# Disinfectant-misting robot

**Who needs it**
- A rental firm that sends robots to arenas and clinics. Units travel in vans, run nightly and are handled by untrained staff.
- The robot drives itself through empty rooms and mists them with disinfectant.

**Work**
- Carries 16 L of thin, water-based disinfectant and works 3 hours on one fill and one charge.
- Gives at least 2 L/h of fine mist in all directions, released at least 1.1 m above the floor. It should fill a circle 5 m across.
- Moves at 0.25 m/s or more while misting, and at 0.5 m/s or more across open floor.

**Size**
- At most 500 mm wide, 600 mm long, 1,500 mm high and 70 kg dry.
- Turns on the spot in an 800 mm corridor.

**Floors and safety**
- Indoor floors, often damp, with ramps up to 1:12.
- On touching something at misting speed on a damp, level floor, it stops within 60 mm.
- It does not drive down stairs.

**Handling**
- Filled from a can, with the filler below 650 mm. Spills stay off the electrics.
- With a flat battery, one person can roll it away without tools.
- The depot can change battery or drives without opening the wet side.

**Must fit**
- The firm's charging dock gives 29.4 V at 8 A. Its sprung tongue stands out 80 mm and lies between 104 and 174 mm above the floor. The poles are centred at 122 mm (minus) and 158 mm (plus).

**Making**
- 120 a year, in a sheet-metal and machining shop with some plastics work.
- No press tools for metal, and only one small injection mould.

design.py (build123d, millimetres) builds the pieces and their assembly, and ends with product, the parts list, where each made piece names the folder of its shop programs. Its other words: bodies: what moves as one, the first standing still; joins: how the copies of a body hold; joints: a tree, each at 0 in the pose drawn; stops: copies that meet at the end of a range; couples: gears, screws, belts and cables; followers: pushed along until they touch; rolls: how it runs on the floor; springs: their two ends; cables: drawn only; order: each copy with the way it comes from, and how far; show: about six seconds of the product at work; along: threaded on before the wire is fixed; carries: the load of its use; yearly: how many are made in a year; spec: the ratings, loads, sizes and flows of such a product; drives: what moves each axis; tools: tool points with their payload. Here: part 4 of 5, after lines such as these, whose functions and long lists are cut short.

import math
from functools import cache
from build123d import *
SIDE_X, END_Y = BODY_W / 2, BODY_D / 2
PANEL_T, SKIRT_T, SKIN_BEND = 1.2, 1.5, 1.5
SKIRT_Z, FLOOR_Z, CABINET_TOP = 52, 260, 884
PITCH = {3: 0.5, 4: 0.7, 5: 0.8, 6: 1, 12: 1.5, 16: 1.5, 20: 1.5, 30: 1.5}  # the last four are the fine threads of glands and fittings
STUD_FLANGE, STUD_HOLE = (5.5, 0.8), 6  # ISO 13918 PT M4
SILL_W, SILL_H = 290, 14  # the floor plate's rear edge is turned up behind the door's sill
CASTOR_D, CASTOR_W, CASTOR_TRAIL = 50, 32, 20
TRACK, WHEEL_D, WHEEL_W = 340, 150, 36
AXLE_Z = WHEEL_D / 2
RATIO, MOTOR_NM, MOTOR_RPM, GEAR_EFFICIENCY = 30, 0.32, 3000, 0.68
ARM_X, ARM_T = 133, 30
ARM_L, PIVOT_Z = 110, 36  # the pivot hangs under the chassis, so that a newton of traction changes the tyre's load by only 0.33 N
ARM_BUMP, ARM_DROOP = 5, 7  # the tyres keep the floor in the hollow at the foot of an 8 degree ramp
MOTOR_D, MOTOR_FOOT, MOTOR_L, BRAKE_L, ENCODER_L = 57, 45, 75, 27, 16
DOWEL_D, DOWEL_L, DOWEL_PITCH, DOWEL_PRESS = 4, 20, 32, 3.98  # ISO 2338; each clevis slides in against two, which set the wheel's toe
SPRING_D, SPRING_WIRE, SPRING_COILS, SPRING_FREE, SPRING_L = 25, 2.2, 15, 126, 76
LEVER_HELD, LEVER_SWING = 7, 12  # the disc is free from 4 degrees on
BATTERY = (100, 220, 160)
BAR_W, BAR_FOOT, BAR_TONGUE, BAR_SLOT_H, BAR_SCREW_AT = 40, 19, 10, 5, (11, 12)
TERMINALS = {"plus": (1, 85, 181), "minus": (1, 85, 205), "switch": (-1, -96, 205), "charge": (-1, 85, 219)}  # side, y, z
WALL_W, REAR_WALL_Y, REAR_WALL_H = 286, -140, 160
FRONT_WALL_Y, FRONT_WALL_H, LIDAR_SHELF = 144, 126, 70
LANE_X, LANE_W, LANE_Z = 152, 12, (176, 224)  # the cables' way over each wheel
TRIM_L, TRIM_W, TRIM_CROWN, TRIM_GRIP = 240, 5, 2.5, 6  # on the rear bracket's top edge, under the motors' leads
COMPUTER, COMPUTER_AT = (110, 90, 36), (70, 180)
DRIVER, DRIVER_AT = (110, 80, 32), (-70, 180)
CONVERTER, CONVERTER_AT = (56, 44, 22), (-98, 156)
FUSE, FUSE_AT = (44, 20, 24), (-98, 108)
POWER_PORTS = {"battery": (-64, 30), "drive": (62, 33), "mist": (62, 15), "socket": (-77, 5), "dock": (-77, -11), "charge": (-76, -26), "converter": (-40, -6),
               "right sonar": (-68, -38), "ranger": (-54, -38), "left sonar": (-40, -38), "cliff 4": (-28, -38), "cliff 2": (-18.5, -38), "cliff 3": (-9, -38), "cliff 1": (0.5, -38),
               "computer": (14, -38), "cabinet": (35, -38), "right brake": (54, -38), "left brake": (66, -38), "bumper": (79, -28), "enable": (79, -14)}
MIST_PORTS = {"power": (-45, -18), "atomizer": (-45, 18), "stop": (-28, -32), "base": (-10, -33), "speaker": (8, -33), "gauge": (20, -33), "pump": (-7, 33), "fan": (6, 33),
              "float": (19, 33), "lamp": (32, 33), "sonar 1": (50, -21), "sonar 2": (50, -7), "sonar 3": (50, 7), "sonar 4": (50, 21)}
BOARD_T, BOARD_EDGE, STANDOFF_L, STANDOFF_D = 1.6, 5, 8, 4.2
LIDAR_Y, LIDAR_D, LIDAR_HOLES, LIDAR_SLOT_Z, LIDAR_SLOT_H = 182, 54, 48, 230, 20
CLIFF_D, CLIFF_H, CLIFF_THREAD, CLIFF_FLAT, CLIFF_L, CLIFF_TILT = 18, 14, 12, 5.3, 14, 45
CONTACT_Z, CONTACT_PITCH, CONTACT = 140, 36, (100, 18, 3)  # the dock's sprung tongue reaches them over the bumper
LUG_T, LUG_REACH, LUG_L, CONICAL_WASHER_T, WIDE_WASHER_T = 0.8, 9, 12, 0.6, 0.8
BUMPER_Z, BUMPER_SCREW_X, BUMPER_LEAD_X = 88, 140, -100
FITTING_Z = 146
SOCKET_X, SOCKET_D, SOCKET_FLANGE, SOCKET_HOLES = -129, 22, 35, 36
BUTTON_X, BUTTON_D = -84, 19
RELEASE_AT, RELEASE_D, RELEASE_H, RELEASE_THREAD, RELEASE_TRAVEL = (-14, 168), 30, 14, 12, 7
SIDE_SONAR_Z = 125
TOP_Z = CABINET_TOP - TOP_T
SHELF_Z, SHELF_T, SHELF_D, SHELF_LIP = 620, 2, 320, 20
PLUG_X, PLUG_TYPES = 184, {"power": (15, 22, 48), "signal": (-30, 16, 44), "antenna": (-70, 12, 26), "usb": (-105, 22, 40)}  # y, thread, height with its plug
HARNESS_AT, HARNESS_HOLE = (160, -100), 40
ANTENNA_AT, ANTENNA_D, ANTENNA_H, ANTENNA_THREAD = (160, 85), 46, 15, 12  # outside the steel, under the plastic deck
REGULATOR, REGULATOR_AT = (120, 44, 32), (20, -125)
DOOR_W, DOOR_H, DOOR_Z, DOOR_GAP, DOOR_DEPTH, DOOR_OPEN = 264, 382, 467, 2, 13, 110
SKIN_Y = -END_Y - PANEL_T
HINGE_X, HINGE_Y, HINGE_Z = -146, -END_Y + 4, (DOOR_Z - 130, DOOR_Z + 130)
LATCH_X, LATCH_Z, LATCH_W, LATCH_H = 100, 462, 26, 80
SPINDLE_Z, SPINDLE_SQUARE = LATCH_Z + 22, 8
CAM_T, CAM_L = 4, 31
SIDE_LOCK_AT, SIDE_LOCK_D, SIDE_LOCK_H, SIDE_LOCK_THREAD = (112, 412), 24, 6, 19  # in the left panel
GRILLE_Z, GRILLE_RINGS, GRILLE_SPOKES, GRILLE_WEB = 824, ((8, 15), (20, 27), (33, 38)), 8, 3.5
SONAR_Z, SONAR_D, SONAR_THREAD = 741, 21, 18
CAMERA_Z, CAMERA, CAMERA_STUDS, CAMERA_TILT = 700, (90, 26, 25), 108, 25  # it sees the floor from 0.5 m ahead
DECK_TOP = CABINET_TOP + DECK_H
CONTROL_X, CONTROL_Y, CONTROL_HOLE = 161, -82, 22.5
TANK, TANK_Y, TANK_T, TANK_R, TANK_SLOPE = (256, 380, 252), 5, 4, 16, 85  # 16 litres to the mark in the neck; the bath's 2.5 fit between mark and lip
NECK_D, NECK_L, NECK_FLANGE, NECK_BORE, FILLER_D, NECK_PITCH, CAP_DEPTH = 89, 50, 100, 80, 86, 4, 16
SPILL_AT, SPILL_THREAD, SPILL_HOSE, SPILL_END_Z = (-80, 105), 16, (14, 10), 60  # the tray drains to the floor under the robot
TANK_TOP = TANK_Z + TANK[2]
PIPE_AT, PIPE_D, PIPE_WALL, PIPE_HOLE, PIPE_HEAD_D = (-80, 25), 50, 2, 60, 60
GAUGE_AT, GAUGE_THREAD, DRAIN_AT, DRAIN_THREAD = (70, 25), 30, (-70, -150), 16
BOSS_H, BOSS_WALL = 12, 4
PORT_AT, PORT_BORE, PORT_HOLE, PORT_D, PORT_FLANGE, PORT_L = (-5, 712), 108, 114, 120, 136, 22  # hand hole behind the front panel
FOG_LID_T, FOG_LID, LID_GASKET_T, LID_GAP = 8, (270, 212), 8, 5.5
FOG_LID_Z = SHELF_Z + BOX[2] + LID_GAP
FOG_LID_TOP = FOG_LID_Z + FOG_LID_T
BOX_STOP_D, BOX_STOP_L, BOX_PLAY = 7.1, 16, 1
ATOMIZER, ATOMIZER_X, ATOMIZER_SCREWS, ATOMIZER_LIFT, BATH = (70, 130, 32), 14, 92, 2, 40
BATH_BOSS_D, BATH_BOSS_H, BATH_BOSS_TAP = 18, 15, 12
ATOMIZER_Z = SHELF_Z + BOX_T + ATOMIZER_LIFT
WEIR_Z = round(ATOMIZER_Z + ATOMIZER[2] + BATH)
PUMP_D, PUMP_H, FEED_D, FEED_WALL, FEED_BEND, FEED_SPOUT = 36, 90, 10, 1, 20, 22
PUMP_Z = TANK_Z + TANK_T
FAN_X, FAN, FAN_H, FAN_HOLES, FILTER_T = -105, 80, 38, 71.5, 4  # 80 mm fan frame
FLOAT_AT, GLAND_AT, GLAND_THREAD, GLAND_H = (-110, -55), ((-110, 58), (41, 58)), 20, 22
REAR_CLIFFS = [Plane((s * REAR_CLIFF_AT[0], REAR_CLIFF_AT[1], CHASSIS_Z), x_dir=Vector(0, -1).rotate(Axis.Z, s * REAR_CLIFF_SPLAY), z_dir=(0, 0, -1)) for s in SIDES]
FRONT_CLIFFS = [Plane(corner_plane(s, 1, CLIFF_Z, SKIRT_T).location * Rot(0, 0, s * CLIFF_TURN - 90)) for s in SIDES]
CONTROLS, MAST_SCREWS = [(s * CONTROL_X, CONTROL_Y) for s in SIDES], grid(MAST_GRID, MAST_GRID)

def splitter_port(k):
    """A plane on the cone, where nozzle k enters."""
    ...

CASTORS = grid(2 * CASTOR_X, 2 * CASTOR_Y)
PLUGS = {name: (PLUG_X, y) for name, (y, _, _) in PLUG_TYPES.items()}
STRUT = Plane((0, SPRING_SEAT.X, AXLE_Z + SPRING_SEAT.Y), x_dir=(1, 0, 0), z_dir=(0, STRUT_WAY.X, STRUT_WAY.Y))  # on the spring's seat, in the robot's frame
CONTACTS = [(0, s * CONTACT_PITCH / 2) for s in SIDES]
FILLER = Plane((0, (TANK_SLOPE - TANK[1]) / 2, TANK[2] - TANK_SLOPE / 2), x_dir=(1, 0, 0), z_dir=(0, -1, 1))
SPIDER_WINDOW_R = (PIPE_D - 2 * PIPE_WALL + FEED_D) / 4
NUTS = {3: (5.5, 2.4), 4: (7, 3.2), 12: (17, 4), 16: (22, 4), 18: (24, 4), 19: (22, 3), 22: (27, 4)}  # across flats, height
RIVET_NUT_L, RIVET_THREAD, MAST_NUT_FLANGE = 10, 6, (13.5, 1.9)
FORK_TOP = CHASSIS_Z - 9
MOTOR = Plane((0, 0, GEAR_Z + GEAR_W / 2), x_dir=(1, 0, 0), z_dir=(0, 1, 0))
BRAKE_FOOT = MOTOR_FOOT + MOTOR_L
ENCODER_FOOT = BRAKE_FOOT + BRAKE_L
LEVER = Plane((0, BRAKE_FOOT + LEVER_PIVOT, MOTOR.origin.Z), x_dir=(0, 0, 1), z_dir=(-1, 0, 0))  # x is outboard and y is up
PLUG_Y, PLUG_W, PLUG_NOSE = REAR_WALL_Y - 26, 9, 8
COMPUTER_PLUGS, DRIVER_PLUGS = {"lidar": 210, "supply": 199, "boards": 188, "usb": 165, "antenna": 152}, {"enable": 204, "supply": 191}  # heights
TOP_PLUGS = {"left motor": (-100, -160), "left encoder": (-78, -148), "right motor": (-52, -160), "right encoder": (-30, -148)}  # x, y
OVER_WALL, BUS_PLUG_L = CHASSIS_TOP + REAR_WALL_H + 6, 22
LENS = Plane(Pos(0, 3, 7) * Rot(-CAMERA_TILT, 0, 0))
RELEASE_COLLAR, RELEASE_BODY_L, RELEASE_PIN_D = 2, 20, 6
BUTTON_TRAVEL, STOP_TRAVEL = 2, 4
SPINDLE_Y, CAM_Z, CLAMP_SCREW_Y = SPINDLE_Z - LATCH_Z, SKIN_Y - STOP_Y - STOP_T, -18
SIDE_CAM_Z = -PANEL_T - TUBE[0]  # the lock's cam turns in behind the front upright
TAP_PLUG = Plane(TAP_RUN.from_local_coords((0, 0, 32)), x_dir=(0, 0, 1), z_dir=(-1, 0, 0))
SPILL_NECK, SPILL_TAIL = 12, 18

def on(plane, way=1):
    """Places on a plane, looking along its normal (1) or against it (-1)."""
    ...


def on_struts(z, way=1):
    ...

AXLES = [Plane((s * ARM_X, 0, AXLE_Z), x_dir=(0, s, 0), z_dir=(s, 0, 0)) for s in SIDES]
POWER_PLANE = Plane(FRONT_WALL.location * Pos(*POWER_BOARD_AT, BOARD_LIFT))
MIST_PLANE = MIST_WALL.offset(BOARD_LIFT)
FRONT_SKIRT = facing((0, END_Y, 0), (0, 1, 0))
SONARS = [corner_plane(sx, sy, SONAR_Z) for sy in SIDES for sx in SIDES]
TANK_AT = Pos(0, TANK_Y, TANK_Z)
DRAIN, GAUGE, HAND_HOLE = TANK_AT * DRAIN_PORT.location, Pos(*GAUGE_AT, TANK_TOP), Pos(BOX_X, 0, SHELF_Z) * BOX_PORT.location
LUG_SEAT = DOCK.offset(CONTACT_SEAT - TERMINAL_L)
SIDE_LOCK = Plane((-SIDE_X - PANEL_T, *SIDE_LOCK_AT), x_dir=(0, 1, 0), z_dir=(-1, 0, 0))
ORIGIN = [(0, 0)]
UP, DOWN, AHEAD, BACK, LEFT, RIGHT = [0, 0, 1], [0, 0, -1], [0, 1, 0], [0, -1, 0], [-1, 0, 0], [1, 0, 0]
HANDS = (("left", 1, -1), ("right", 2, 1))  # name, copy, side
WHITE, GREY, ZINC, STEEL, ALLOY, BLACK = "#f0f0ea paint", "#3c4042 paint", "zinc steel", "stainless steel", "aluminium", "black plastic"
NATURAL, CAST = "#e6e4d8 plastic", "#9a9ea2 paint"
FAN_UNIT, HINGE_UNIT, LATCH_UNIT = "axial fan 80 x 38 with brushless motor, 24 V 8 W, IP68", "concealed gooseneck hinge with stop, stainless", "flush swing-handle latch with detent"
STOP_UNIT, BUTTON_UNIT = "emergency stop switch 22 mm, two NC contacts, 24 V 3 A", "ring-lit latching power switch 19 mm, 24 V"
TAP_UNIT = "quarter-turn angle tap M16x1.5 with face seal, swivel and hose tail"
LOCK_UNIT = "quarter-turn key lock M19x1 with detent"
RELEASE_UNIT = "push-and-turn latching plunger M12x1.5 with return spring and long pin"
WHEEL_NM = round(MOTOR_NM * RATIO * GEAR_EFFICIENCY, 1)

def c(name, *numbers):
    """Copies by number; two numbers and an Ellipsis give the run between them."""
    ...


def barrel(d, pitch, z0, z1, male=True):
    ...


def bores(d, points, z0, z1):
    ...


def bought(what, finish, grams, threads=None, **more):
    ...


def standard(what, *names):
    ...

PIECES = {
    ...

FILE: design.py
    "Power button": bought(BUTTON_UNIT, STEEL, 20, barrel(BUTTON_D, 1, -2, -16)), "Power button cap": bought(BUTTON_UNIT, "#4038ff plastic", 2),
    "Ranger": bought("ultrasonic ranger, two transducers, 5 V", "#8a8e90 paint", 15),
    "Side sonar": bought("ultrasonic sensor M18, 5 V, short", BLACK, 9, barrel(SONAR_THREAD, 1, 0, -10)),
    "Corner sonar": bought("ultrasonic sensor M18, 5 V", BLACK, 12, barrel(SONAR_THREAD, 1, 0, -16)),
    "Connector": bought("keyed two-pole panel connector M22 with its plug, 15 A", "chrome", 50, barrel(22, 1.5, 0, -14)),
    "Signal connector": bought("keyed eight-pole panel connector M16 with its plug, 3 A", "chrome", 30, barrel(16, 1.5, 0, -14)),
    "USB connector": bought("screened USB 3 bulkhead coupler M22 with its plug", "chrome", 25, barrel(22, 1.5, 0, -14)),
    "Antenna connector": bought("coaxial bulkhead coupler M12 with its plug, 50 ohm", "chrome", 18, barrel(12, 1, 0, -14)),
    "Release plunger": bought(RELEASE_UNIT, "blackened steel", 16, barrel(RELEASE_THREAD, 1.5, 0, -RELEASE_BODY_L)), "Release knob": bought(RELEASE_UNIT, BLACK, 24),
    "Release nut": bought("weld nut DIN 929 M12x1.5", "steel", 14, barrel(RELEASE_THREAD, 1.5, 0, 10, False), material="mild steel S235"),
    **{name: bought("panel nut M12x1", STEEL, 3, barrel(12, 1, 0, NUTS[12][1], False)) for name in ("Cliff nut", "Antenna nut")},
    "Bulkhead nut": bought("panel nut M16x1.5", BLACK, 2, barrel(16, 1.5, 0, NUTS[16][1], False)),
    "Sonar nut": bought("panel nut M18x1", BLACK, 2, barrel(SONAR_THREAD, 1, 0, NUTS[SONAR_THREAD][1], False)),
    **{name: bought("panel nut M19x1", STEEL, 3, barrel(19, 1, 0, NUTS[19][1], False)) for name in ("Button nut", "Lock nut")},
    "Panel nut": bought("panel nut M22x1.5", BLACK, 3, barrel(22, 1.5, 0, NUTS[22][1], False)),
    "Dome lamp": bought("LED dome lamp 24 V 2 W, wide input", "#5cff9a plastic", 35, barrel(22, 1.5, 0, -16)),
    "Stop switch": bought(STOP_UNIT, "#e8a21c plastic", 35, barrel(22, 1.5, 0, -16)), "Stop knob": bought(STOP_UNIT, "#e04a26 plastic", 8),
    "Speaker": bought("loudspeaker 78 mm, 4 ohm 5 W", BLACK, 190),
    "Harness grommet": bought("cable grommet 40", "black rubber", 8, material="rubber EPDM"),
    "Pipe grommet": bought("pipe seal grommet 50 in 60", "black rubber", 14, material="rubber EPDM"),
    "Duct grommet": bought("pipe seal grommet 75 in 85", "black rubber", 22, material="rubber EPDM"),
    "Nozzle seal": bought("pipe seal sleeve 35 in 42", "black rubber", 7, material="rubber EPDM"),
    "Tray washer": bought("rubber washer 20 x 10 x 3", "black rubber", 0.8, material="rubber EPDM"),
    "Bath boss": bought("blind spin-weld boss M5", NATURAL, 2.5, barrel(5, PITCH[5], BATH_BOSS_H, BATH_BOSS_H - BATH_BOSS_TAP, False), material="HDPE"),
    "Cable guide": bought("cable guide with edge clip for 2 mm sheet", BLACK, 2, material="PA6"),
    "Edge trim": bought(f"clip-on edge trim for 2 mm sheet, {TRIM_L} long", BLACK, 10, material="PVC"),
    **{f"{name} boss": bought(f"spin-weld boss M{d}x1.5", NATURAL, grams, barrel(d, 1.5, -TANK_T, BOSS_H, False), material="HDPE")
       for name, d, grams in (("Drain", DRAIN_THREAD, 5), ("Gauge", GAUGE_THREAD, 8))},
    "Filler neck": bought(f"spin-weld filler neck {NECK_D} with level tongue", NATURAL, 65, barrel(NECK_D, NECK_PITCH, NECK_L - CAP_DEPTH - 4, NECK_L), material="HDPE"),
    "Filler cap": bought(f"screw cap {NECK_D} with liner and membrane vent", "#2458a6 plastic", 35, barrel(NECK_D, NECK_PITCH, NECK_L - CAP_DEPTH, NECK_L, False), material="PP"),
    "Hand hole neck": bought(f"spin-weld inspection neck {PORT_D}", NATURAL, 60, barrel(PORT_D, NECK_PITCH, 4, PORT_L), material="HDPE"),
    "Hand hole cap": bought(f"screw cap {PORT_D} with liner", "#2458a6 plastic", 55, barrel(PORT_D, NECK_PITCH, PORT_L - CAP_DEPTH, PORT_L, False), material="PP"),
    "Tray drain": bought("drain fitting M16x1.5 with face seal and barbed tail", NATURAL, 4, barrel(SPILL_THREAD, 1.5, 0, -SPILL_NECK), material="PP"),
    "Drain hose": bought("rubber hose 10 x 14", "black rubber", 17, material="rubber EPDM"),
    "Gland": bought("split cable gland M20x1.5 for plugged leads", BLACK, 10, barrel(GLAND_THREAD, 1.5, 0, -FOG_LID_T), material="PP"),
    "Vent filter": bought("washable filter mat 184 x 104, framed with magnet strip", BLACK, 45),
    "Drain tap": bought(TAP_UNIT, NATURAL, 12, barrel(DRAIN_THREAD, 1.5, 0, -BOSS_H - TANK_T), material="PP"), "Tap lever": bought(TAP_UNIT, NATURAL, 3, material="PP"),
    "Tank gauge": bought("float level sensor on a guide rod, M30x1.5 with face seal", NATURAL, 45, barrel(GAUGE_THREAD, 1.5, 0, -BOSS_H - TANK_T), material="PP"),
    "Bath float": bought("float switch M12x1.5", NATURAL, 18, barrel(12, 1.5, 0, FOG_LID_T + 4), material="PP"),
    "Pump": bought("submersible pump 24 V 4 W, 120 L/h, 1.5 m head, with strainer, IP68", BLACK, 110, material="PP"),
    "Pump sleeve": bought("rubber coupling sleeve for 10 mm tube", "black rubber", 4, material="rubber EPDM"),
    "Atomizer": bought("ultrasonic atomizer, six discs, 24 V 130 W, 2.5 L/h, IP68, with thermal cut-out and mounting ears", STEEL, 850, material="stainless steel 316"),
    "Fan frame": bought(FAN_UNIT, BLACK, 140), "Fan impeller": bought(FAN_UNIT, BLACK, 35), "Fan filter": bought("filter guard 80 with snap-on cover", BLACK, 14),
    "Hinge leaf": bought(HINGE_UNIT, STEEL, 16), "Hinge neck": bought(HINGE_UNIT, STEEL, 36),
    "Latch body": bought(LATCH_UNIT, "#6a6e6c paint", 70, bores(4, [(0, CLAMP_SCREW_Y)], -10, -1)),
    "Latch handle": bought(LATCH_UNIT, "chrome", 32, bores(5, [(0, SPINDLE_Y)], CAM_Z - CAM_T, CAM_Z + 9)),
    "Lock body": bought(LOCK_UNIT, "chrome", 30, barrel(SIDE_LOCK_THREAD, 1, 0, -16)),
    "Lock plug": bought(LOCK_UNIT, "chrome", 20, bores(5, ORIGIN, SIDE_CAM_Z - CAM_T, SIDE_CAM_Z + 9)),
    "Latch clamp": bought("latch mounting clamp", ZINC, 17), "Latch cam": bought("latch cam with ramps, 8 mm square", ZINC, 16),
    **{name: bought(f"weld stud ISO 13918 PT M4x{length}", "steel", 1, barrel(4, 0.7, STUD_FLANGE[1], length), material="mild steel S235")
       for name, length in (("Weld stud", 8), ("Hinge stud", 10))},
    **{name: bought(what, STEEL, grams, barrel(d, PITCH[d], RIVET_THREAD - RIVET_NUT_L, -RIVET_NUT_L, False), material="stainless steel 304")
       for name, what, d, grams in (("Upright nut", "knurled rivet nut M4, flush head", 4, 1), ("Crown nut", "knurled rivet nut M4, flush head", 4, 1),
                                    ("Mast nut", "knurled rivet nut M5, large flange", 5, 3))},
    **{name: bought("serrated flange nut DIN 6923 M4", ZINC, 1.2, barrel(4, 0.7, 0, 4.5, False)) for name in ("Hinge nut", "Unit nut", "Tray nut")},
    **standard("BEARING 6003", "Bearing inner ring", "Bearing outer ring"),
    **standard("BEARING 6203", "Wheel bearing inner ring", "Wheel bearing outer ring"),
    **standard("DIN6799 9", "Pivot clip"), **standard(f"ISO2338 {DOWEL_D}x{DOWEL_L}", "Clevis dowel"), **standard("STANDOFF M3x8", "Standoff"),
    **standard(f"STANDOFF M4x{BOX_STOP_L}", "Box stop"), **standard("STUD M4x15", "Tray stud"),
    **standard("ISO10511 M3", "Small nut", "Terminal nut"), **standard("ISO7089 M5", "Cam washer", "Mast washer"),
    **standard("CLINCH M3", "Bracket nut", "Lidar nut", "Regulator nut"), **standard("CLINCH M4", "Skirt nut", "Shelf nut", "Top plate nut"),
    **standard("CLINCH M5", "Strap nut"), **standard("CLINCH M6", "Clevis nut"),
    **standard("ISO7045 M3x4", "Sill screw"), **standard("ISO7045 M3x6", "Unit screw", "Lidar screw", "Board screw", "Regulator screw"),
    **standard("ISO7045 M3x10", "Socket screw"), **standard("ISO10642 M3x20", "Contact screw"), **standard("ISO10642 M3x25", "Terminal screw"),
    **standard("ISO7380 M4x8", "Bracket screw", "Skirt screw", "Bumper screw", "Bar screw"), **standard("ISO7380 M4x10", "Block screw", "Clamp screw"),
    **standard("ISO7380 M4x12", "Panel screw"), **standard("ISO7380 M4x16", "Crown screw"), **standard("ISO7380 M5x8", "Castor screw"), **standard("ISO7380 M5x10", "Cam screw"),
    **standard("ISO7380 M5x16", "Strut screw"), **standard("ISO7380 M5x20", "Fog lid screw"), **standard("ISO7380 M5x50", "Strap screw"), **standard("ISO4762 M4x25", "Nozzle screw"),
    **standard("ISO4762 M4x10", "Top plate screw"), **standard("ISO4762 M4x50", "Fan screw"), **standard("ISO4762 M5x10", "Foot screw"),
    **standard("ISO4762 M5x12", "Lid post screw", "Atomizer screw"), **standard("ISO4762 M5x16", "Rod screw"), **standard("ISO4762 M5x45", "Gearbox screw"),
    **standard("ISO4762 M5x70", "Head lid screw"), **standard("ISO4762 M5x80", "Mast screw"),
    **standard("ISO4762 M6x12", "Shaft screw"), **standard("ISO4762 M6x14", "Clevis screw"), **standard("ISO4762 M6x16", "Post screw"),
}

GEARMOTOR_PARTS = ("Gearbox case", "Gearbox output", "Motor stator", "Motor rotor", "Brake", "Brake lever", "Encoder")
STUDS = {"Rear panel-1": c("Hinge stud", 1, ..., 4) + c("Weld stud", 1, ..., 4), "Door-1": c("Weld stud", 5, ..., 8),
         "Rear skirt-1": c("Weld stud", 9, 10), "Front panel-1": c("Weld stud", 11, 12)}
CLINCHED = {"Clevis-1": c("Clevis nut", 1, 2), "Clevis-2": c("Clevis nut", 3, 4), "Battery tray-1": c("Tray stud", 1, ..., 4),
            "Rear bracket-1": c("Bracket nut", 1, ..., 8), "Front bracket-1": c("Bracket nut", 9, ..., 14) + c("Lidar nut", 1, ..., 4) + c("Standoff", 1, ..., 5),
            "Mist bracket-1": c("Standoff", 6, ..., 9), "Floor plate-1": c("Skirt nut", 1, ..., 6) + c("Strap nut", 1, ..., 4),
            "Shelf-1": c("Shelf nut", 1, 2) + c("Regulator nut", 1, ..., 4) + c("Box stop", 1, 2), "Top plate-1": c("Top plate nut", 1, ..., 4)}
RIVETED = {"Mast-1": c("Mast nut", 1, ..., 4), **{f"Upright-{k}": c("Upright nut", 6 * n + 1, ..., 6 * n + 6) for n, k in enumerate((1, 3, 2, 4))}}
BODIES = {"chassis": [], "fan": c("Fan impeller"), "stop knob": c("Stop knob"), "button": c("Power button cap"), "cap": c("Filler cap"), "tap": c("Tap lever"),
          "latch": c("Latch handle") + c("Latch cam") + c("Cam washer") + c("Cam screw"), "lock": c("Lock plug") + c("Latch cam", 2) + c("Cam washer", 2) + c("Cam screw", 2),
          "door": c("Door") + STUDS["Door-1"] + c("Hinge neck", 1, 2) + c("Hinge nut", 5, ..., 8) + c("Latch body") + c("Latch clamp") + c("Clamp screw")}
JOINTS = [
    {"name": "latch", "type": "hinge", "on": "door", "moves": "latch", "at": [LATCH_X, SKIN_Y, SPINDLE_Z], "axis": AHEAD, "range": [0, 90], "holds_by": ["Latch body-1", "Latch handle-1"]},
    {"name": "door", "type": "hinge", "on": "chassis", "moves": "door", "at": [HINGE_X, HINGE_Y, DOOR_Z], "axis": DOWN, "range": [0, DOOR_OPEN], "after": {"latch": 90}, "holds_by": "hand"},
    {"name": "lock", "type": "hinge", "on": "chassis", "moves": "lock", "at": list(SIDE_LOCK.origin), "axis": LEFT, "range": [0, 90], "holds_by": ["Lock body-1", "Lock plug-1"]},
    {"name": "fan", "type": "hinge", "on": "chassis", "moves": "fan", "at": [FAN_X, 0, FOG_LID_TOP], "axis": UP},
    {"name": "stop", "type": "slide", "on": "chassis", "moves": "stop knob", "at": [*CONTROLS[1], DECK_TOP], "axis": DOWN, "range": [0, STOP_TRAVEL], "holds_by": ["Stop switch-1", "Stop knob-1"]},
    {"name": "power", "type": "slide", "on": "chassis", "moves": "button", "at": [BUTTON_X, -END_Y, FITTING_Z], "axis": AHEAD, "range": [0, BUTTON_TRAVEL],
     "holds_by": ["Power button-1", "Power button cap-1"]},
    {"name": "cap", "type": "screw", "on": "chassis", "moves": "cap", "at": list((TANK_AT * FILLER.location).position), "axis": list(FILLER.z_dir), "pitch": NECK_PITCH,
     "range": [0, 360 * CAP_DEPTH / NECK_PITCH + 90], "after": {"latch": 90, "door": 90}, "comes_out": True},
    {"name": "tap", "type": "hinge", "on": "chassis", "moves": "tap", "at": list((DRAIN * Pos(0, 0, BOSS_H) * TAP_PLUG.location).position), "axis": RIGHT, "range": [0, 90],
     "holds_by": ["Drain tap-1", "Tap lever-1"]},
]
# Frame: MAG fillets. Studs: capacitor discharge. Release nuts: projection welds. Door stop and doubler: spot welds. Necks and bosses: spin welds. Baffle: hot air.
# Duct: solvent cement. Lidar window: foam tape. Door seal, pads and mast gasket: self-adhesive.
# Screws without a lock nut take medium thread-locker in metal, and none in plastics; it isn't listed as a join
JOINS = [
    *[[upright, other, "weld"] for k, upright in enumerate(c("Upright", 1, ..., 4)) for other in ("Floor plate-1", "Shelf-1", f"Top rail-{k % 2 + 1}")],
    *[[stud, sheet, "weld"] for sheet, studs in STUDS.items() for stud in studs],
    *[[nut, sheet, "press"] for sheet, nuts in CLINCHED.items() for nut in nuts],
    *[[nut, wall, "crimp"] for wall, nuts in RIVETED.items() for nut in nuts],  # a rivet nut is upset behind its wall
    *[[nut, "Mast-1", "crimp"] for nut in c("Crown nut", 1, ..., 4)],
    *[[dowel, "Chassis plate-1", "press"] for dowel in c("Clevis dowel", 1, ..., 4)],
    *[[nut, "Rear skirt-1", "weld"] for nut in c("Release nut", 1, 2)],
    *[[pad, f"Tank strap-{k // 3 + 1}", "glue"] for k, pad in enumerate(c("Strap pad", 1, ..., 6))],
    ["Battery pad-1", "Battery tray-1", "glue"], *[[pad, "Battery bar-1", "glue"] for pad in c("Battery pad", 2, 3, 4)],
    *[[fitting, "Fog box-1", "weld"] for fitting in c("Hand hole neck") + c("Bath boss", 1, 2)],
    ["Lidar window-1", "Front skirt-1", "glue"], ["Vent filter-1", "Front panel-1", "magnet"], ["Drain hose-1", "Tray drain-1", "press"],
    *[[f"Nozzle seal-{k}", other, "press"] for k in range(1, 5) for other in ("Splitter-1", f"Nozzle-{k}")],
    *[[guide, "Rear bracket-1" if k < 2 else "Front bracket-1", "clamp"] for k, guide in enumerate(c("Cable guide", 1, ..., 4))], ["Edge trim-1", "Rear bracket-1", "clamp"],
    *[[fitting, "Tank-1", "weld"] for fitting in ("Filler neck-1", "Drain boss-1", "Gauge boss-1")],
    ["Baffle-1", "Fog lid-1", "weld"], ["Fog duct-1", "Splitter-1", "glue"], ["Door stop-1", "Rear panel-1", "weld"], ["Hinge doubler-1", "Rear panel-1", "weld"],
    ["Door seal-1", "Door stop-1", "glue"], ["Mast gasket-1", "Deck-1", "glue"], ["Harness grommet-1", "Shelf-1", "press"],
    ["Pipe grommet-1", "Tank-1", "press"], ["Pipe grommet-2", "Fog box-1", "press"], ["Overflow pipe-1", "Pipe grommet-1", "press"], ["Overflow pipe-1", "Pipe grommet-2", "press"],
    ["Duct grommet-1", "Fog lid-1", "press"], ["Fog duct-1", "Duct grommet-1", "press"],
    ["Tube spider-1", "Overflow pipe-1", "press"], ["Feed tube-1", "Tube spider-1", "press"], ["Feed tube-1", "Pump sleeve-1", "press"], ["Pump-1", "Pump sleeve-1", "press"],
]
STOPS = [{"joint": "door", "at": DOOR_OPEN, "between": ["Hinge neck-1", "Hinge leaf-1"]}, {"joint": "door", "at": 0, "between": ["Door-1", "Door seal-1"]}]
DRIVES = [{"joint": "fan", "by": ["Fan frame-1", "Fan impeller-1"], "rated": 0.012, "peak": 0.02, "speed": 4000 * 6, "brake": False}]
COUPLES, FOLLOWERS, SPRINGS, WHEELS = [], [], [], []
for hand, k, s in HANDS:
    arm, pair = f"{hand.title()} arm-1", (2 * k - 1, 2 * k)
    BODIES[f"{hand} arm"] = [arm, *c("Pivot bush", *pair), *c("Bearing outer ring", k), *c("Wheel bearing outer ring", k), *c("Gearbox screw", 4 * k - 3, ..., 4 * k),
                             *[f"{name}-{k}" for name in ("Outer spacer", "Bearing cap", "Gearbox case", "Motor stator", "Brake", "Encoder")]]
    BODIES[f"{hand} wheel"] = [*c("Bearing inner ring", k), *c("Wheel bearing inner ring", k), *c("Key", *pair),
                               *[f"{name}-{k}" for name in ("Wheel shaft", "Shaft circlip", "Shaft washer", "Shaft screw", "Inner spacer", "Gearbox output", "Wheel core", "Tyre")]]
    BODIES.update({f"{hand} rotor": c("Motor rotor", k), f"{hand} brake lever": c("Brake lever", k), f"{hand} release": c("Release knob", k)})
    JOINTS += [
        {"name": f"{hand} suspension", "type": "hinge", "on": "chassis", "moves": f"{hand} arm", "at": [s * ARM_X, ARM_L, PIVOT_Z], "axis": RIGHT, "range": [-ARM_BUMP, ARM_DROOP]},
        {"name": f"{hand} wheel", "type": "hinge", "on": f"{hand} arm", "moves": f"{hand} wheel", "at": [s * TRACK / 2, 0, AXLE_Z], "axis": LEFT},
        {"name": f"{hand} rotor", "type": "hinge", "on": f"{hand} arm", "moves": f"{hand} rotor", "at": [s * (ARM_X + MOTOR.origin.Z), 0, AXLE_Z + MOTOR_FOOT], "axis": UP},
        {"name": f"{hand} brake lever", "type": "hinge", "on": f"{hand} arm", "moves": f"{hand} brake lever", "at": list(AXLES[k - 1].from_local_coords(LEVER.origin)),
         "axis": [0, s, 0], "range": [0, LEVER_SWING], "holds_by": [f"Brake-{k}", f"Brake lever-{k}"]},
        {"name": f"{hand} release", "type": "slide", "on": "chassis", "moves": f"{hand} release", "at": [s * SIDE_X, *RELEASE_AT], "axis": [-s, 0, 0],
         "range": [0, RELEASE_TRAVEL], "holds_by": [f"Release plunger-{k}", f"Release knob-{k}"]},
    ]
    JOINS += [*[[copy, arm, "press"] for copy in c("Pivot bush", *pair)],
              *[[copy, f"Wheel shaft-{k}", "press"] for copy in c("Bearing inner ring", k) + c("Wheel bearing inner ring", k) + c("Key", *pair)],
              *[[copy, f"Spring rod-{k}", "press"] for copy in c("Buffer", k, k + 2)]]
    STOPS += [{"joint": f"{hand} suspension", "at": at, "between": [arm, buffer]} for at, buffer in zip((ARM_DROOP, -ARM_BUMP), c("Buffer", k, k + 2))]
    FOLLOWERS.append({"joint": f"{hand} brake lever", "between": [f"Brake lever-{k}", f"Release knob-{k}"], "toward": -1})
    SPRINGS.append({"copy": f"Spring-{k}", "from": [f"{hand} arm", list(on_struts(0)[k - 1].position)], "to": ["chassis", list(on_struts(SPRING_L)[k - 1].position)]})
    COUPLES.append({"follows": f"{hand} rotor", "drive": f"{hand} wheel", "ratio": s * RATIO, "between": [f"Motor rotor-{k}", f"Gearbox output-{k}"], "unit": True})
    DRIVES.append({"joint": f"{hand} wheel", "by": [f"Motor stator-{k}", f"Motor rotor-{k}"], "rated": WHEEL_NM, "peak": 2 * WHEEL_NM, "speed": MOTOR_RPM * 6 / RATIO, "brake": True})
    WHEELS.append([f"{hand} wheel", f"Tyre-{k}"])
for k, (x, y) in enumerate(CASTORS, 1):
    BODIES.update({f"fork {k}": c("Castor fork", k), f"castor {k}": c("Castor wheel", k)})
    JOINTS += [{"name": f"swivel {k}", "type": "hinge", "on": "chassis", "moves": f"fork {k}", "at": [x, y, FORK_TOP], "axis": UP},
               {"name": f"castor {k}", "type": "hinge", "on": f"fork {k}", "moves": f"castor {k}", "at": [x, y - CASTOR_TRAIL, CASTOR_D / 2], "axis": LEFT}]
    WHEELS.append([f"castor {k}", f"Castor wheel-{k}"])


# Order of assembly
# Each strut is closed on the bench: the cap, already on its rod, is pressed down 22 mm with 30 N and screwed on. It is not opened in service.
# For service, each drive slides out sideways with clevis and strut, once the robot is on blocks, the skirts and the four screws of clevis and foot are off,
#   and the leads beside it are unplugged.
# The battery slides out of its tray to the rear once the rear bracket is unscrewed and laid aside on its leads, and the bar is unscrewed and drawn out backward.
# Atomizer and bath are cleaned through the hand hole behind the front panel. Deck, mast and duct lift off as one, and open the way to the fog lid and the pump.

def put(copies, way=None, travel=30):
    return {"put": copies, **({"from": [round(v, 4) for v in way], "travel": travel} if way else {})}


def group(name, way, travel, *steps, lift=0):
    """With lift, it comes in that much above its place and is then set down."""
    last = {"put": [f"@{name}"], "path": [[0, 0, lift], [v * travel for v in way]]} if lift else put([f"@{name}"], way, travel)
    return [{"group": name, "steps": list(steps)}, last]

def drive_steps(hand, k, s):
    out, inward, first, second = [s, 0, 0], [-s, 0, 0], 2 * k - 1, 2 * k
    return [*group(
        f"{hand} drive", out, 160, put(c(f"{hand.title()} arm")), put(c("Pivot bush", first), inward), put(c("Pivot bush", second), out),
        put(c("Bearing inner ring", k) + c("Bearing outer ring", k), out, 40), put(c("Outer spacer", k), out), put(c("Inner spacer", k), out),
        put(c("Wheel bearing inner ring", k) + c("Wheel bearing outer ring", k), out), put(c("Wheel shaft", k), out, 90), put(c("Shaft circlip", k), inward, 55),
        put(c("Key", first, second), UP, 10),
        put(c("Bearing cap", k), out, 40), put([f"{name}-{k}" for name in GEARMOTOR_PARTS], inward, 60), put(c("Gearbox screw", 4 * k - 3, ..., 4 * k), out, 50),
        put(c("Wheel core", k) + c("Tyre", k), out, 40),
        put(c("Shaft washer", k), out), put(c("Shaft screw", k), out),
        *group(f"{hand} clevis", UP, 50, put(c("Clevis", k)), put(CLINCHED[f"Clevis-{k}"], DOWN, 45)), put(c("Pivot pin", k), inward, 55), put(c("Pivot clip", k), DOWN),
        *group(f"{hand} rod", -STRUT.z_dir, 100, put(c("Rod foot", k)), put(c("Spring rod", k), STRUT.z_dir), put(c("Strut screw", k), -STRUT.z_dir), put(c("Buffer", k), STRUT.z_dir, 130)),
        put(c("Buffer", k + 2), STRUT.z_dir, 70), put(c("Spring", k), STRUT.z_dir, 90), put(c("Spring cap", k), STRUT.z_dir, 60), put(c("Rod screw", k), STRUT.z_dir)),
        put(c("Clevis screw", first, second), UP), put(c("Foot screw", first, second), DOWN)]


def sonar_steps(*numbers):
    return [step for k in numbers for step in (put(c("Corner sonar", k), SONARS[k - 1].z_dir), put(c("Sonar nut", k), -SONARS[k - 1].z_dir))]


ORDER = [
    put(c("Chassis plate")), put(c("Clevis dowel", 1, ..., 4), UP), put(c("Cliff sensor", 1, 2), DOWN), put(c("Cliff nut", 1, 2), UP),
    *[put(c("Castor plate", k) + c("Castor fork", k) + c("Castor wheel", k), DOWN) for k in range(1, 5)], put(c("Castor screw", 1, ..., 16), DOWN, 12),
    *group("battery tray", UP, 40, put(c("Battery tray")), put(CLINCHED["Battery tray-1"], UP), put(c("Battery pad"), BACK)), put(c("Tray nut", 1, ..., 4), DOWN),
    {"group": "battery bar", "steps": [put(c("Battery bar")), put(c("Battery pad", 2), AHEAD), put(c("Battery pad", 3, 4), DOWN)]},
    put(c("Battery"), BACK, 340), {"put": ["@battery bar"], "path": [[0, -BAR_TONGUE - 2, 0], [0, 0, 4], [0, -340, 0]]}, put(c("Bar screw", 1, 2), UP),
    *[step for side in HANDS for step in drive_steps(*side)],
    *group("rear bracket", UP, 180, put(c("Rear bracket")), put(CLINCHED["Rear bracket-1"], AHEAD, 12)), put(c("Bracket screw", 1, 2), UP),
    put(c("Computer") + c("Motor driver"), BACK), put(c("Unit screw", 1, ..., 8), BACK, 45),
    *group("front bracket", UP, 180, put(c("Front bracket")), put(c("Standoff", 1, ..., 5) + c("Bracket nut", 9, ..., 14), BACK, 12), put(c("Lidar nut", 1, ..., 4), DOWN, 12)),
    put(c("Bracket screw", 3, 4), UP), put(c("Cable guide", 1, 3), LEFT, 12), put(c("Cable guide", 2, 4), RIGHT, 12), put(c("Edge trim"), UP, 12),
    put(c("Converter") + c("Main fuse") + c("Power board"), AHEAD, 80), put(c("Unit screw", 9, ..., 14) + c("Board screw", 1, ..., 5), AHEAD, 80),
    put(c("Lidar"), UP), put(c("Lidar screw", 1, ..., 4), UP, 50),
    put(c("Base post", 1, ..., 4), UP), put(c("Post screw", 1, ..., 4), DOWN),
    *group("frame", UP, 60, put(c("Floor plate")), put(c("Strap nut", 1, ..., 4), DOWN), put(c("Skirt nut", 1, 2, 3), RIGHT), put(c("Skirt nut", 4, 5, 6), LEFT),
           put(c("Upright", 1, ..., 4), UP), *group("shelf", UP, 300, put(c("Shelf")), put(CLINCHED["Shelf-1"], DOWN)), put(c("Top rail", 1, 2), UP),
           put(c("Upright nut", 1, ..., 12), LEFT), put(c("Upright nut", 13, ..., 24), RIGHT), put(c("Harness grommet"), UP),
           put(c("Connector") + c("Signal connector") + c("Antenna connector") + c("USB connector"), UP), put(c("Panel nut", 1, 2) + c("Bulkhead nut") + c("Antenna nut"), DOWN)),
    {"put": c("Post screw", 5, 6), "path": [[0, 0, 30], [0, -100, 0]]}, {"put": c("Post screw", 7, 8), "path": [[0, 0, 30], [0, 100, 0]]},
    {"put": c("Drip tray"), "path": [[0, 0, SILL_H + 1], [0, -460, 0]]}, {"put": c("Tray drain"), "path": [[0, 0, 60], [0, -400, 0]]},
    put(c("Bulkhead nut", 2), DOWN), put(c("Drain hose"), DOWN, 200),
    put(c("Regulator"), UP, 280), put(c("Regulator screw", 1, ..., 4), UP, 40),
    *group("fog box", UP, 280, put(c("Fog box")), put(c("Bath boss", 1, 2), UP, 200), put(c("Hand hole neck"), AHEAD), put(c("Hand hole cap"), AHEAD)),
    put(c("Atomizer"), UP, 280), put(c("Atomizer screw", 1, 2), UP, 280),
    put(c("Lid post", 1, ..., 4), UP, 280), put(c("Lid post screw", 1, ..., 4), DOWN),
    put(c("Tray washer", 1, ..., 4), UP), put(c("Strap post", 1, ..., 4), UP), put(c("Tank bearer", 1, 2), UP),
    *group("tank", BACK, 460, put(c("Tank")), put(c("Filler neck"), FILLER.z_dir), put(c("Gauge boss"), UP), put(c("Drain boss"), DOWN), put(c("Pipe grommet", 1), UP),
           put(c("Tank gauge"), UP, 300), put(c("Drain tap") + c("Tap lever"), DOWN), put(c("Filler cap"), FILLER.z_dir),
           *[step for k in (1, 2) for step in group(f"strap {k}", UP, 270, put(c("Tank strap", k)), put(c("Strap pad", 3 * k - 2), DOWN),
                                                    put(c("Strap pad", 3 * k - 1), RIGHT), put(c("Strap pad", 3 * k), LEFT))], lift=8),
    {"put": c("Strap screw", 1, 2), "path": [[0, 0, 60], [0, -220, 0]]}, {"put": c("Strap screw", 3, 4), "path": [[0, 0, 60], [0, 160, 0]]},
    put(c("Pipe grommet", 2), UP, 280), put(c("Overflow pipe"), UP, 420),
    *group("pump", UP, 640, put(c("Feed tube")), put(c("Tube spider"), DOWN, 280), put(c("Pump sleeve"), DOWN), put(c("Pump"), DOWN)),
    put(c("Lid gasket"), UP, 100),
    *group("fog lid", UP, 220, put(c("Fog lid")), put(c("Baffle") + c("Bath float"), DOWN), put(c("Duct grommet") + c("Gland", 1, 2), UP), put(c("Fan frame") + c("Fan impeller"), UP),
           put(c("Fan filter"), UP), put(c("Fan screw", 1, ..., 4), UP, 60)),
    put(c("Fog lid screw", 1, ..., 4), UP),
    *group("mist bracket", UP, 280, put(c("Mist bracket")), put(c("Standoff", 6, ..., 9), LEFT, 12)), put(c("Bracket screw", 5, 6), UP),
    put(c("Mist board"), RIGHT, 100), put(c("Board screw", 6, ..., 9), RIGHT, 100),
    *group("top", UP, 100, put(c("Top plate")), put(CLINCHED["Top plate-1"], UP), put(c("Mast spacer", 1, ..., 4), UP), put(c("Antenna"), UP), put(c("Antenna nut", 2), DOWN),
           *group("deck", UP, 90, put(c("Deck")), put(c("Dome lamp"), UP), put(c("Stop switch") + c("Stop knob"), UP, 55), put(c("Panel nut", 3, 4), DOWN, 55)),
           put(c("Mast gasket"), UP), *group("mast", UP, 30, put(c("Mast")), put(RIVETED["Mast-1"], DOWN), put(c("Crown nut", 1, ..., 4), UP)),
           put(c("Mast washer", 1, ..., 4), DOWN), put(c("Mast screw", 1, ..., 4), DOWN, 90),
           *group("duct", UP, 540, put(c("Fog duct")), put(c("Splitter"), UP), *[put(c("Nozzle seal", k + 1), splitter_port(k).z_dir) for k in range(4)]),
           *[put(c("Nozzle", k + 1), splitter_port(k).z_dir, 140) for k in range(4)], put(c("Nozzle screw", 1, ..., 4), UP, 90),
           put(c("Lid spacer"), UP, 70), put(c("Head lid"), UP), put(c("Head lid screw"), UP, 80), put(c("Crown screw", 1, ..., 4), UP)),
    put(c("Top plate screw", 1, ..., 4), DOWN),
    *group("rear skirt", BACK, 300, put(c("Rear skirt")), put(STUDS["Rear skirt-1"], AHEAD), put(c("Release nut", 1), RIGHT), put(c("Release nut", 2), LEFT),
           put(c("Ranger"), AHEAD), put(c("Unit nut", 5, 6), AHEAD),
           put(c("Charging socket"), BACK), put(c("Socket screw", 1, 2), BACK), put(c("Small nut", 1, 2), AHEAD), put(c("Power button") + c("Power button cap"), BACK),
           put(c("Button nut"), AHEAD), put(c("Side sonar", 1), LEFT), put(c("Side sonar", 2), RIGHT), put(c("Sonar nut", 5), RIGHT), put(c("Sonar nut", 6), LEFT)),
    *group("front skirt", AHEAD, 180, put(c("Contact block")), put(c("Dock contact", 1, 2), AHEAD), put(c("Contact screw", 1, ..., 4) + c("Terminal screw", 1, 2), AHEAD),
           put(c("Contact washer", 1, ..., 4), BACK), put(c("Small nut", 3, ..., 6), BACK),
           *[put(c(name, 1, 2), BACK) for name in ("Terminal sleeve", "Ring lug", "Terminal washer", "Terminal nut")],
           put(c("Front skirt"), AHEAD), put(c("Block screw", 1, 2), AHEAD), put(c("Bumper"), AHEAD), put(c("Bumper screw", 1, 2), BACK), put(c("Lidar window"), BACK),
           *[step for k, p in enumerate(FRONT_CLIFFS, 3) for step in (put(c("Cliff sensor", k), p.z_dir), put(c("Cliff nut", k), -p.z_dir))]),
    put(c("Skirt screw", 1, ..., 5), LEFT), put(c("Skirt screw", 6, ..., 10), RIGHT),
    *[put(c("Release plunger", k) + c("Release knob", k), [s, 0, 0], 80) for _, k, s in HANDS],
    *group("lock panel", LEFT, 40, put(c("Lock panel")), put(c("Lock body") + c("Lock plug"), LEFT), put(c("Lock nut"), RIGHT)),
    *[{"put": c(name, 2), "path": [[15, 0, 0], [0, 130, 0]]} for name in ("Latch cam", "Cam washer", "Cam screw")],
    *group("rear panel", BACK, 100, put(c("Rear panel")), put(STUDS["Rear panel-1"], AHEAD), put(c("Door stop") + c("Hinge doubler"), AHEAD), put(c("Door seal"), LEFT),
           *group("door", BACK, 40, put(c("Door")), put(STUDS["Door-1"], AHEAD), put(c("Latch body") + c("Latch handle"), BACK), put(c("Latch clamp"), AHEAD), put(c("Clamp screw"), AHEAD)),
           *[put(c("Hinge leaf", k) + c("Hinge neck", k), AHEAD) for k in (1, 2)], put(c("Hinge nut", 1, ..., 8), AHEAD),
           put(c("Latch cam"), AHEAD), put(c("Cam washer"), AHEAD), put(c("Cam screw"), AHEAD), put(c("Speaker"), AHEAD), put(c("Unit nut", 1, ..., 4), AHEAD, 45), *sonar_steps(1, 2)),
    *group("front panel", AHEAD, 100, put(c("Front panel")), put(STUDS["Front panel-1"], BACK), put(c("Depth camera"), BACK), put(c("Unit nut", 7, 8), BACK),
           put(c("Vent filter"), BACK), *sonar_steps(3, 4)),
    put(c("Side panel"), RIGHT), put(c("Panel screw", 1, ..., 12), LEFT), put(c("Panel screw", 13, ..., 24), RIGHT),
    put(c("Sill screw", 1, 2), BACK),
]


# Harness

PLUG_LIFT, MOTOR_X = BOARD_T + 7, ARM_X + MOTOR.origin.Z
BIGHT_Y, BIGHT_BEND, MOTOR_BIGHT_Z, ENCODER_BIGHT_Z = (-110, -80), 4, 165, 180
RED, BLUE, SHEATH, SIGNAL = "red rubber", "blue rubber", "black rubber", "grey rubber"


def lead(d, finish, *corners, ends_on="chassis", bend=3.3):
    """A cable along straights, with a bend of so many diameters' radius at each corner. One that ends on a swing arm hangs free through its last bends."""
    points = [Vector(p) for p in corners]
    ways = [(b - a).normalized() for a, b in zip(points, points[1:])]
    through = [(points[0], ways[0])]
    for corner, before, after in zip(points[1:], ways, ways[1:]):
        reach = bend * d * math.tan(math.radians(before.get_angle(after)) / 2) + 0.5
        through += [(corner - before * reach, before), (corner + after * reach, after)]
    if ends_on != "chassis":
        del through[-4:]
    stops = [["chassis", p, way] for p, way in through] + [[ends_on, points[-1], ways[-1]]]
    return {"d": d, "finish": finish, "through": [[body, [round(v, 2) for v in p], [round(v, 4) for v in way]] for body, p, way in stops]}


def power_port(name, y, pin=0):
    """Out of a plug of the power board, as far forward as y."""
    plug = POWER_PLANE.from_local_coords((POWER_PORTS[name][0] + pin, POWER_PORTS[name][1], PLUG_LIFT))
    return plug, (plug.X, y, plug.Z)


def lane(name, y, side, z, to_y, out=0):
    """From a plug of the power board to one side, and back along the channel over the wheel."""
    return *power_port(name, y), (side * (LANE_X + out), y, z), (side * (LANE_X + out), to_y, z)


def end_plug(side, z):
    """The last straight, into an angled plug of the computer (1) or the driver (-1)."""
    return (side * LANE_X, -120, z), (side * LANE_X, PLUG_Y + PLUG_NOSE, z)


def over_wall(name, x, low):
    """From a plug on the driver's top, across to x, forward over the bracket, and down into a bight that gives the swing arm its slack."""
    px, py = TOP_PLUGS[name]
    start = [(px, py + PLUG_W / 2, OVER_WALL)] if px == x else [(px + PLUG_W / 2, py, OVER_WALL), (x, py, OVER_WALL)]
    return *start, (x, BIGHT_Y[0], OVER_WALL), *[(x, y, low) for y in BIGHT_Y]


def mist_port(name, x, y=None, z=None):
    """Out of a plug of the mist board as far as x, and on to (y, z)."""
    plug = MIST_PLANE.from_local_coords((*MIST_PORTS[name], PLUG_LIFT))
    return plug, (x, plug.Y, plug.Z), (x, plug.Y if y is None else y, plug.Z if z is None else z)


def terminal(name, x):
    side, y, z = TERMINALS[name]
    return (side * (BATTERY[0] / 2 + 6), y, z), (side * x, y, z)


def riser(name, dx, dy):
    """Down through the shelf's grommet to a connector in the floor."""
    x, y = HARNESS_AT[0] + dx, HARNESS_AT[1] + dy
    return (x, y, SHELF_Z - 50), (*PLUGS[name], FLOOR_Z + 160), (*PLUGS[name], FLOOR_Z + PLUG_TYPES[name][2])


def under_plug(name, z):
    return (*PLUGS[name], z), (*PLUGS[name], FLOOR_Z - 16)


def cliff_tail(plane, straight):
    """The last straight, into the stud of a cliff sensor."""
    return plane.offset(-CLIFF_L - straight).origin, plane.offset(-CLIFF_L).origin


def corner_sonar(k, x):
    plane = SONARS[k - 1]
    back, inside = plane.origin - plane.z_dir * 22, plane.origin - plane.z_dir * 50
    y, z = math.copysign(132, inside.Y), SONAR_Z + 50 if inside.X < 0 else SONAR_Z - 25
    return lead(3, SIGNAL, *mist_port(f"sonar {k}", x, y, z), *[(inside.X + 30, y, z)] * (inside.X < 0), inside, back)


FUSE_X, FUSE_Y, FUSE_Z = -FUSE_AT[0], FRONT_WALL_Y + 14, FUSE_AT[1]
CONVERTER_X, CONVERTER_Y, CONVERTER_Z = -CONVERTER_AT[0], FRONT_WALL_Y + 9, CONVERTER_AT[1]
UNIT_Y, MOTOR_Z = REAR_WALL_Y - 18, AXLE_Z + MOTOR_FOOT + MOTOR_L - 15
BRAKE_Z, ENCODER_Z, GLAND_TOP = AXLE_Z + BRAKE_FOOT + 20, AXLE_Z + ENCODER_FOOT + 8, FOG_LID_TOP + GLAND_H
REGULATOR_END, REGULATOR_Z = REGULATOR_AT[0] + REGULATOR[0] / 2, SHELF_Z + 16
CAMERA_BACK = [(on(FRONT_SKIRT, -1)([(0, CAMERA_Z)])[0] * LENS.offset(CAMERA[2] + out).location).position for out in (0, 30)]
UNDER_SHELF, UNDER_TOP, FAN_LEAD_Z = SHELF_Z - 25, TOP_Z - 12, FOG_LID_TOP + 18
PUMP_LEAD = (PIPE_AT[0], PIPE_AT[1] + SPIDER_WINDOW_R)
CABLES = [
    lead(5, RED, *terminal("plus", LANE_X), (LANE_X, FUSE_Y + 8, TERMINALS["plus"][2]), (LANE_X, FUSE_Y, FUSE_Z), (FUSE_X + FUSE[0] / 2, FUSE_Y, FUSE_Z)),
    lead(5, RED, *power_port("battery", 184, 3.6), (FUSE_X - 48, 180, FUSE_Z + 20), (FUSE_X - 42, FUSE_Y + 6, FUSE_Z), (FUSE_X - FUSE[0] / 2, FUSE_Y + 6, FUSE_Z)),
    lead(5, SHEATH, *power_port("battery", 180, -3.6), (LANE_X, 180, TERMINALS["minus"][2]), *terminal("minus", LANE_X)[::-1]),
    lead(3, SIGNAL, *terminal("switch", LANE_X - 3), (3 - LANE_X, -120, 213), (3 - LANE_X, -184, 213), (BUTTON_X, -184, FITTING_Z), (BUTTON_X, -END_Y - SKIRT_T + 22, FITTING_Z)),
    lead(7, SHEATH, *lane("drive", 190, -1, DRIVER_PLUGS["supply"], PLUG_Y + PLUG_NOSE)),
    lead(3, SIGNAL, *lane("enable", 170, -1, 202, -100, 3), *end_plug(-1, DRIVER_PLUGS["enable"])),
    lead(5, RED, *lane("socket", 197, -1, 180, -160), (SOCKET_X - 2, -178, FITTING_Z), (SOCKET_X - 2, -END_Y - SKIRT_T + 24, FITTING_Z)),
    lead(5, RED, *power_port("charge", 201), (-10, 201, 112), (-120, 201, 180), (-LANE_X, 180, TERMINALS["charge"][2]), *terminal("charge", LANE_X)[::-1]),
    *[lead(3, finish, *power_port("dock", 185, pin), (LUG_REACH, 185, CONTACT_Z + z), (LUG_REACH, LUG_SEAT.origin.Y - LUG_L + 5, CONTACT_Z + z))
      for finish, pin, (_, z) in zip((SHEATH, RED), (-2.5, 2.5), CONTACTS)],
    lead(6, RED, *lane("mist", 192, 1, 187, 60), *under_plug("power", 187)),
    lead(5, SIGNAL, *lane("cabinet", 186, 1, 193, 20, -3), (LANE_X - 3, PLUGS["signal"][1], 193), *under_plug("signal", 200)),
    lead(4, RED, *power_port("converter", 178), (CONVERTER_X - 48, 178, CONVERTER_Z + 14), (CONVERTER_X - 44, CONVERTER_Y, CONVERTER_Z), (CONVERTER_X - CONVERTER[0] / 2, CONVERTER_Y, CONVERTER_Z)),
    lead(4, RED, (CONVERTER_X + CONVERTER[0] / 2, CONVERTER_Y, CONVERTER_Z), (LANE_X - 11, CONVERTER_Y, CONVERTER_Z), (LANE_X - 11, 174, 190), (LANE_X, 174, 213),
         (LANE_X, -80, 213), *end_plug(1, COMPUTER_PLUGS["supply"])),
    lead(4, BLUE, *lane("computer", 180, 1, 199, -80), *end_plug(1, COMPUTER_PLUGS["boards"])),
    lead(4, BLUE, (LIDAR_D / 2, LIDAR_Y, 212), (LANE_X, LIDAR_Y, 220), (LANE_X, -80, 220), *end_plug(1, COMPUTER_PLUGS["lidar"])),
    lead(4, BLUE, (COMPUTER_AT[0], UNIT_Y, COMPUTER_AT[1] - COMPUTER[1] / 2 - BUS_PLUG_L), (COMPUTER_AT[0], UNIT_Y, 92), (DRIVER_AT[0], UNIT_Y, 92),
         (DRIVER_AT[0], UNIT_Y, DRIVER_AT[1] - DRIVER[1] / 2 - BUS_PLUG_L)),
    *[lead(d, BLUE, *end_plug(1, COMPUTER_PLUGS[name])[::-1], *under_plug(name, 195)) for name, d in (("usb", 4), ("antenna", 3))],
    lead(3, SIGNAL, *lane("ranger", 182, -1, 212, -192, 3), (-60, -190, 170), (0, -185, FITTING_Z), (0, -END_Y - SKIRT_T + 16, FITTING_Z)),
    *[lead(3, SIGNAL, *lane(f"cliff {k}", y, s, z, -180, 4), *cliff_tail(REAR_CLIFFS[k - 1], 40)) for (_, k, s), (y, z) in zip(HANDS, ((176, 184.5), (198, 180)))],
    *[lead(3, SIGNAL, *power_port(f"cliff {k + 2}", y), (s * 70, 207, 135), (s * 150, 207, 160), *cliff_tail(FRONT_CLIFFS[k - 1], 18)) for (_, k, s), y in zip(HANDS, (207, 172))],
    lead(3, SIGNAL, *power_port("bumper", 185), (BUMPER_LEAD_X, 185, BUMPER_Z), (BUMPER_LEAD_X, END_Y + SKIRT_T - 6, BUMPER_Z)),
    *[lead(3, SIGNAL, *power_port(f"{hand} sonar", 174), (s * 140, 174, 82), (s * 198, 174, 185), (s * (SIDE_X - 6.5), 0, 185), (s * (SIDE_X - 6.5), 0, SIDE_SONAR_Z + SONAR_THREAD / 2)) for hand, _, s in HANDS],
    *[lead(4, RED, *power_port(f"{hand} brake", 190), (s * 110, 190, 170), (s * 110, 190, 208), (s * 110, 110, 208), (s * MOTOR_X, 70, BRAKE_Z), (s * MOTOR_X, MOTOR_D / 2 - 0.5, BRAKE_Z), ends_on=f"{hand} arm")
      for hand, _, s in HANDS],
    *[lead(6, SHEATH, *over_wall(f"{hand} motor", -s * TOP_PLUGS["left motor"][0], MOTOR_BIGHT_Z), (s * MOTOR_X, -70, MOTOR_Z), (s * MOTOR_X, -MOTOR_D / 2, MOTOR_Z),
           ends_on=f"{hand} arm", bend=BIGHT_BEND) for hand, _, s in HANDS],
    *[lead(4, BLUE, *over_wall(f"{hand} encoder", -s * TOP_PLUGS["left encoder"][0], ENCODER_BIGHT_Z), (s * MOTOR_X, -60, ENCODER_Z), (s * MOTOR_X, -22, ENCODER_Z),
           ends_on=f"{hand} arm", bend=BIGHT_BEND) for hand, _, s in HANDS],
    lead(6, RED, (REGULATOR_END, REGULATOR_AT[1] - 12, REGULATOR_Z), (115, REGULATOR_AT[1] - 12, REGULATOR_Z), (140, REGULATOR_AT[1] - 12, 675), (169, HARNESS_AT[1] - 4, 675), *riser("power", 9, -4)),
    lead(6, RED, (REGULATOR_END, REGULATOR_AT[1] + 12, REGULATOR_Z), (105, REGULATOR_AT[1] + 12, REGULATOR_Z), (130, -95, 690), (180, -85, 690), *mist_port("power", 180)[1::-1]),
    lead(5, SIGNAL, *mist_port("base", 160, HARNESS_AT[1] + 9), *riser("signal", 0, 9)),
    lead(3, SIGNAL, *mist_port("gauge", 151, HARNESS_AT[1], SHELF_Z + 25), (151, HARNESS_AT[1], UNDER_SHELF), (*GAUGE_AT, UNDER_SHELF), (*GAUGE_AT, TANK_TOP + BOSS_H + 10)),
    lead(4, BLUE, *CAMERA_BACK, (150, 145, 760), (182, 100, 740), (182, -60, CAMERA_Z + 10), (*HARNESS_AT, CAMERA_Z + 10), *riser("usb", 0, 0)),
    lead(3, BLUE, (*ANTENNA_AT, CABINET_TOP - 12), (*ANTENNA_AT, 840), (186, 40, 780), (186, -60, 730), (HARNESS_AT[0], HARNESS_AT[1] - 9, 730), *riser("antenna", 0, -9)),
    lead(4, SIGNAL, *mist_port("speaker", 178, -60, GRILLE_Z - 20), (140, -150, GRILLE_Z), (0, -150, GRILLE_Z), (0, 36 - END_Y, GRILLE_Z)),
    lead(4, RED, *mist_port("stop", CONTROL_X, z=800), (*CONTROLS[1], 830), (*CONTROLS[1], DECK_TOP - 45)),
    lead(4, SIGNAL, *mist_port("lamp", 150, z=UNDER_TOP), (80, -CONTROL_Y, UNDER_TOP), (-CONTROL_X, -CONTROL_Y, UNDER_TOP), (*CONTROLS[0], UNDER_TOP), (*CONTROLS[0], DECK_TOP - 25)),
    lead(6, SHEATH, *mist_port("atomizer", 172, z=GLAND_TOP + 30), (*GLAND_AT[1], GLAND_TOP + 30), (*GLAND_AT[1], ATOMIZER_Z + ATOMIZER[2])),
    lead(6, SHEATH, *mist_port("pump", 160, z=GLAND_TOP + 22), (90, 75, GLAND_TOP + 22), (-40, 75, GLAND_TOP + 22), (*GLAND_AT[0], GLAND_TOP + 22), (*GLAND_AT[0], FOG_LID_Z - 25),
         (*PUMP_LEAD, WEIR_Z + 30), (*PUMP_LEAD, PUMP_Z + PUMP_H - 22)),
    lead(3, SHEATH, *mist_port("fan", 150, z=FAN_LEAD_Z), (90, -70, FAN_LEAD_Z), (FAN_X + 15, -70, FAN_LEAD_Z), (FAN_X + 15, -FAN / 2, FAN_LEAD_Z)),
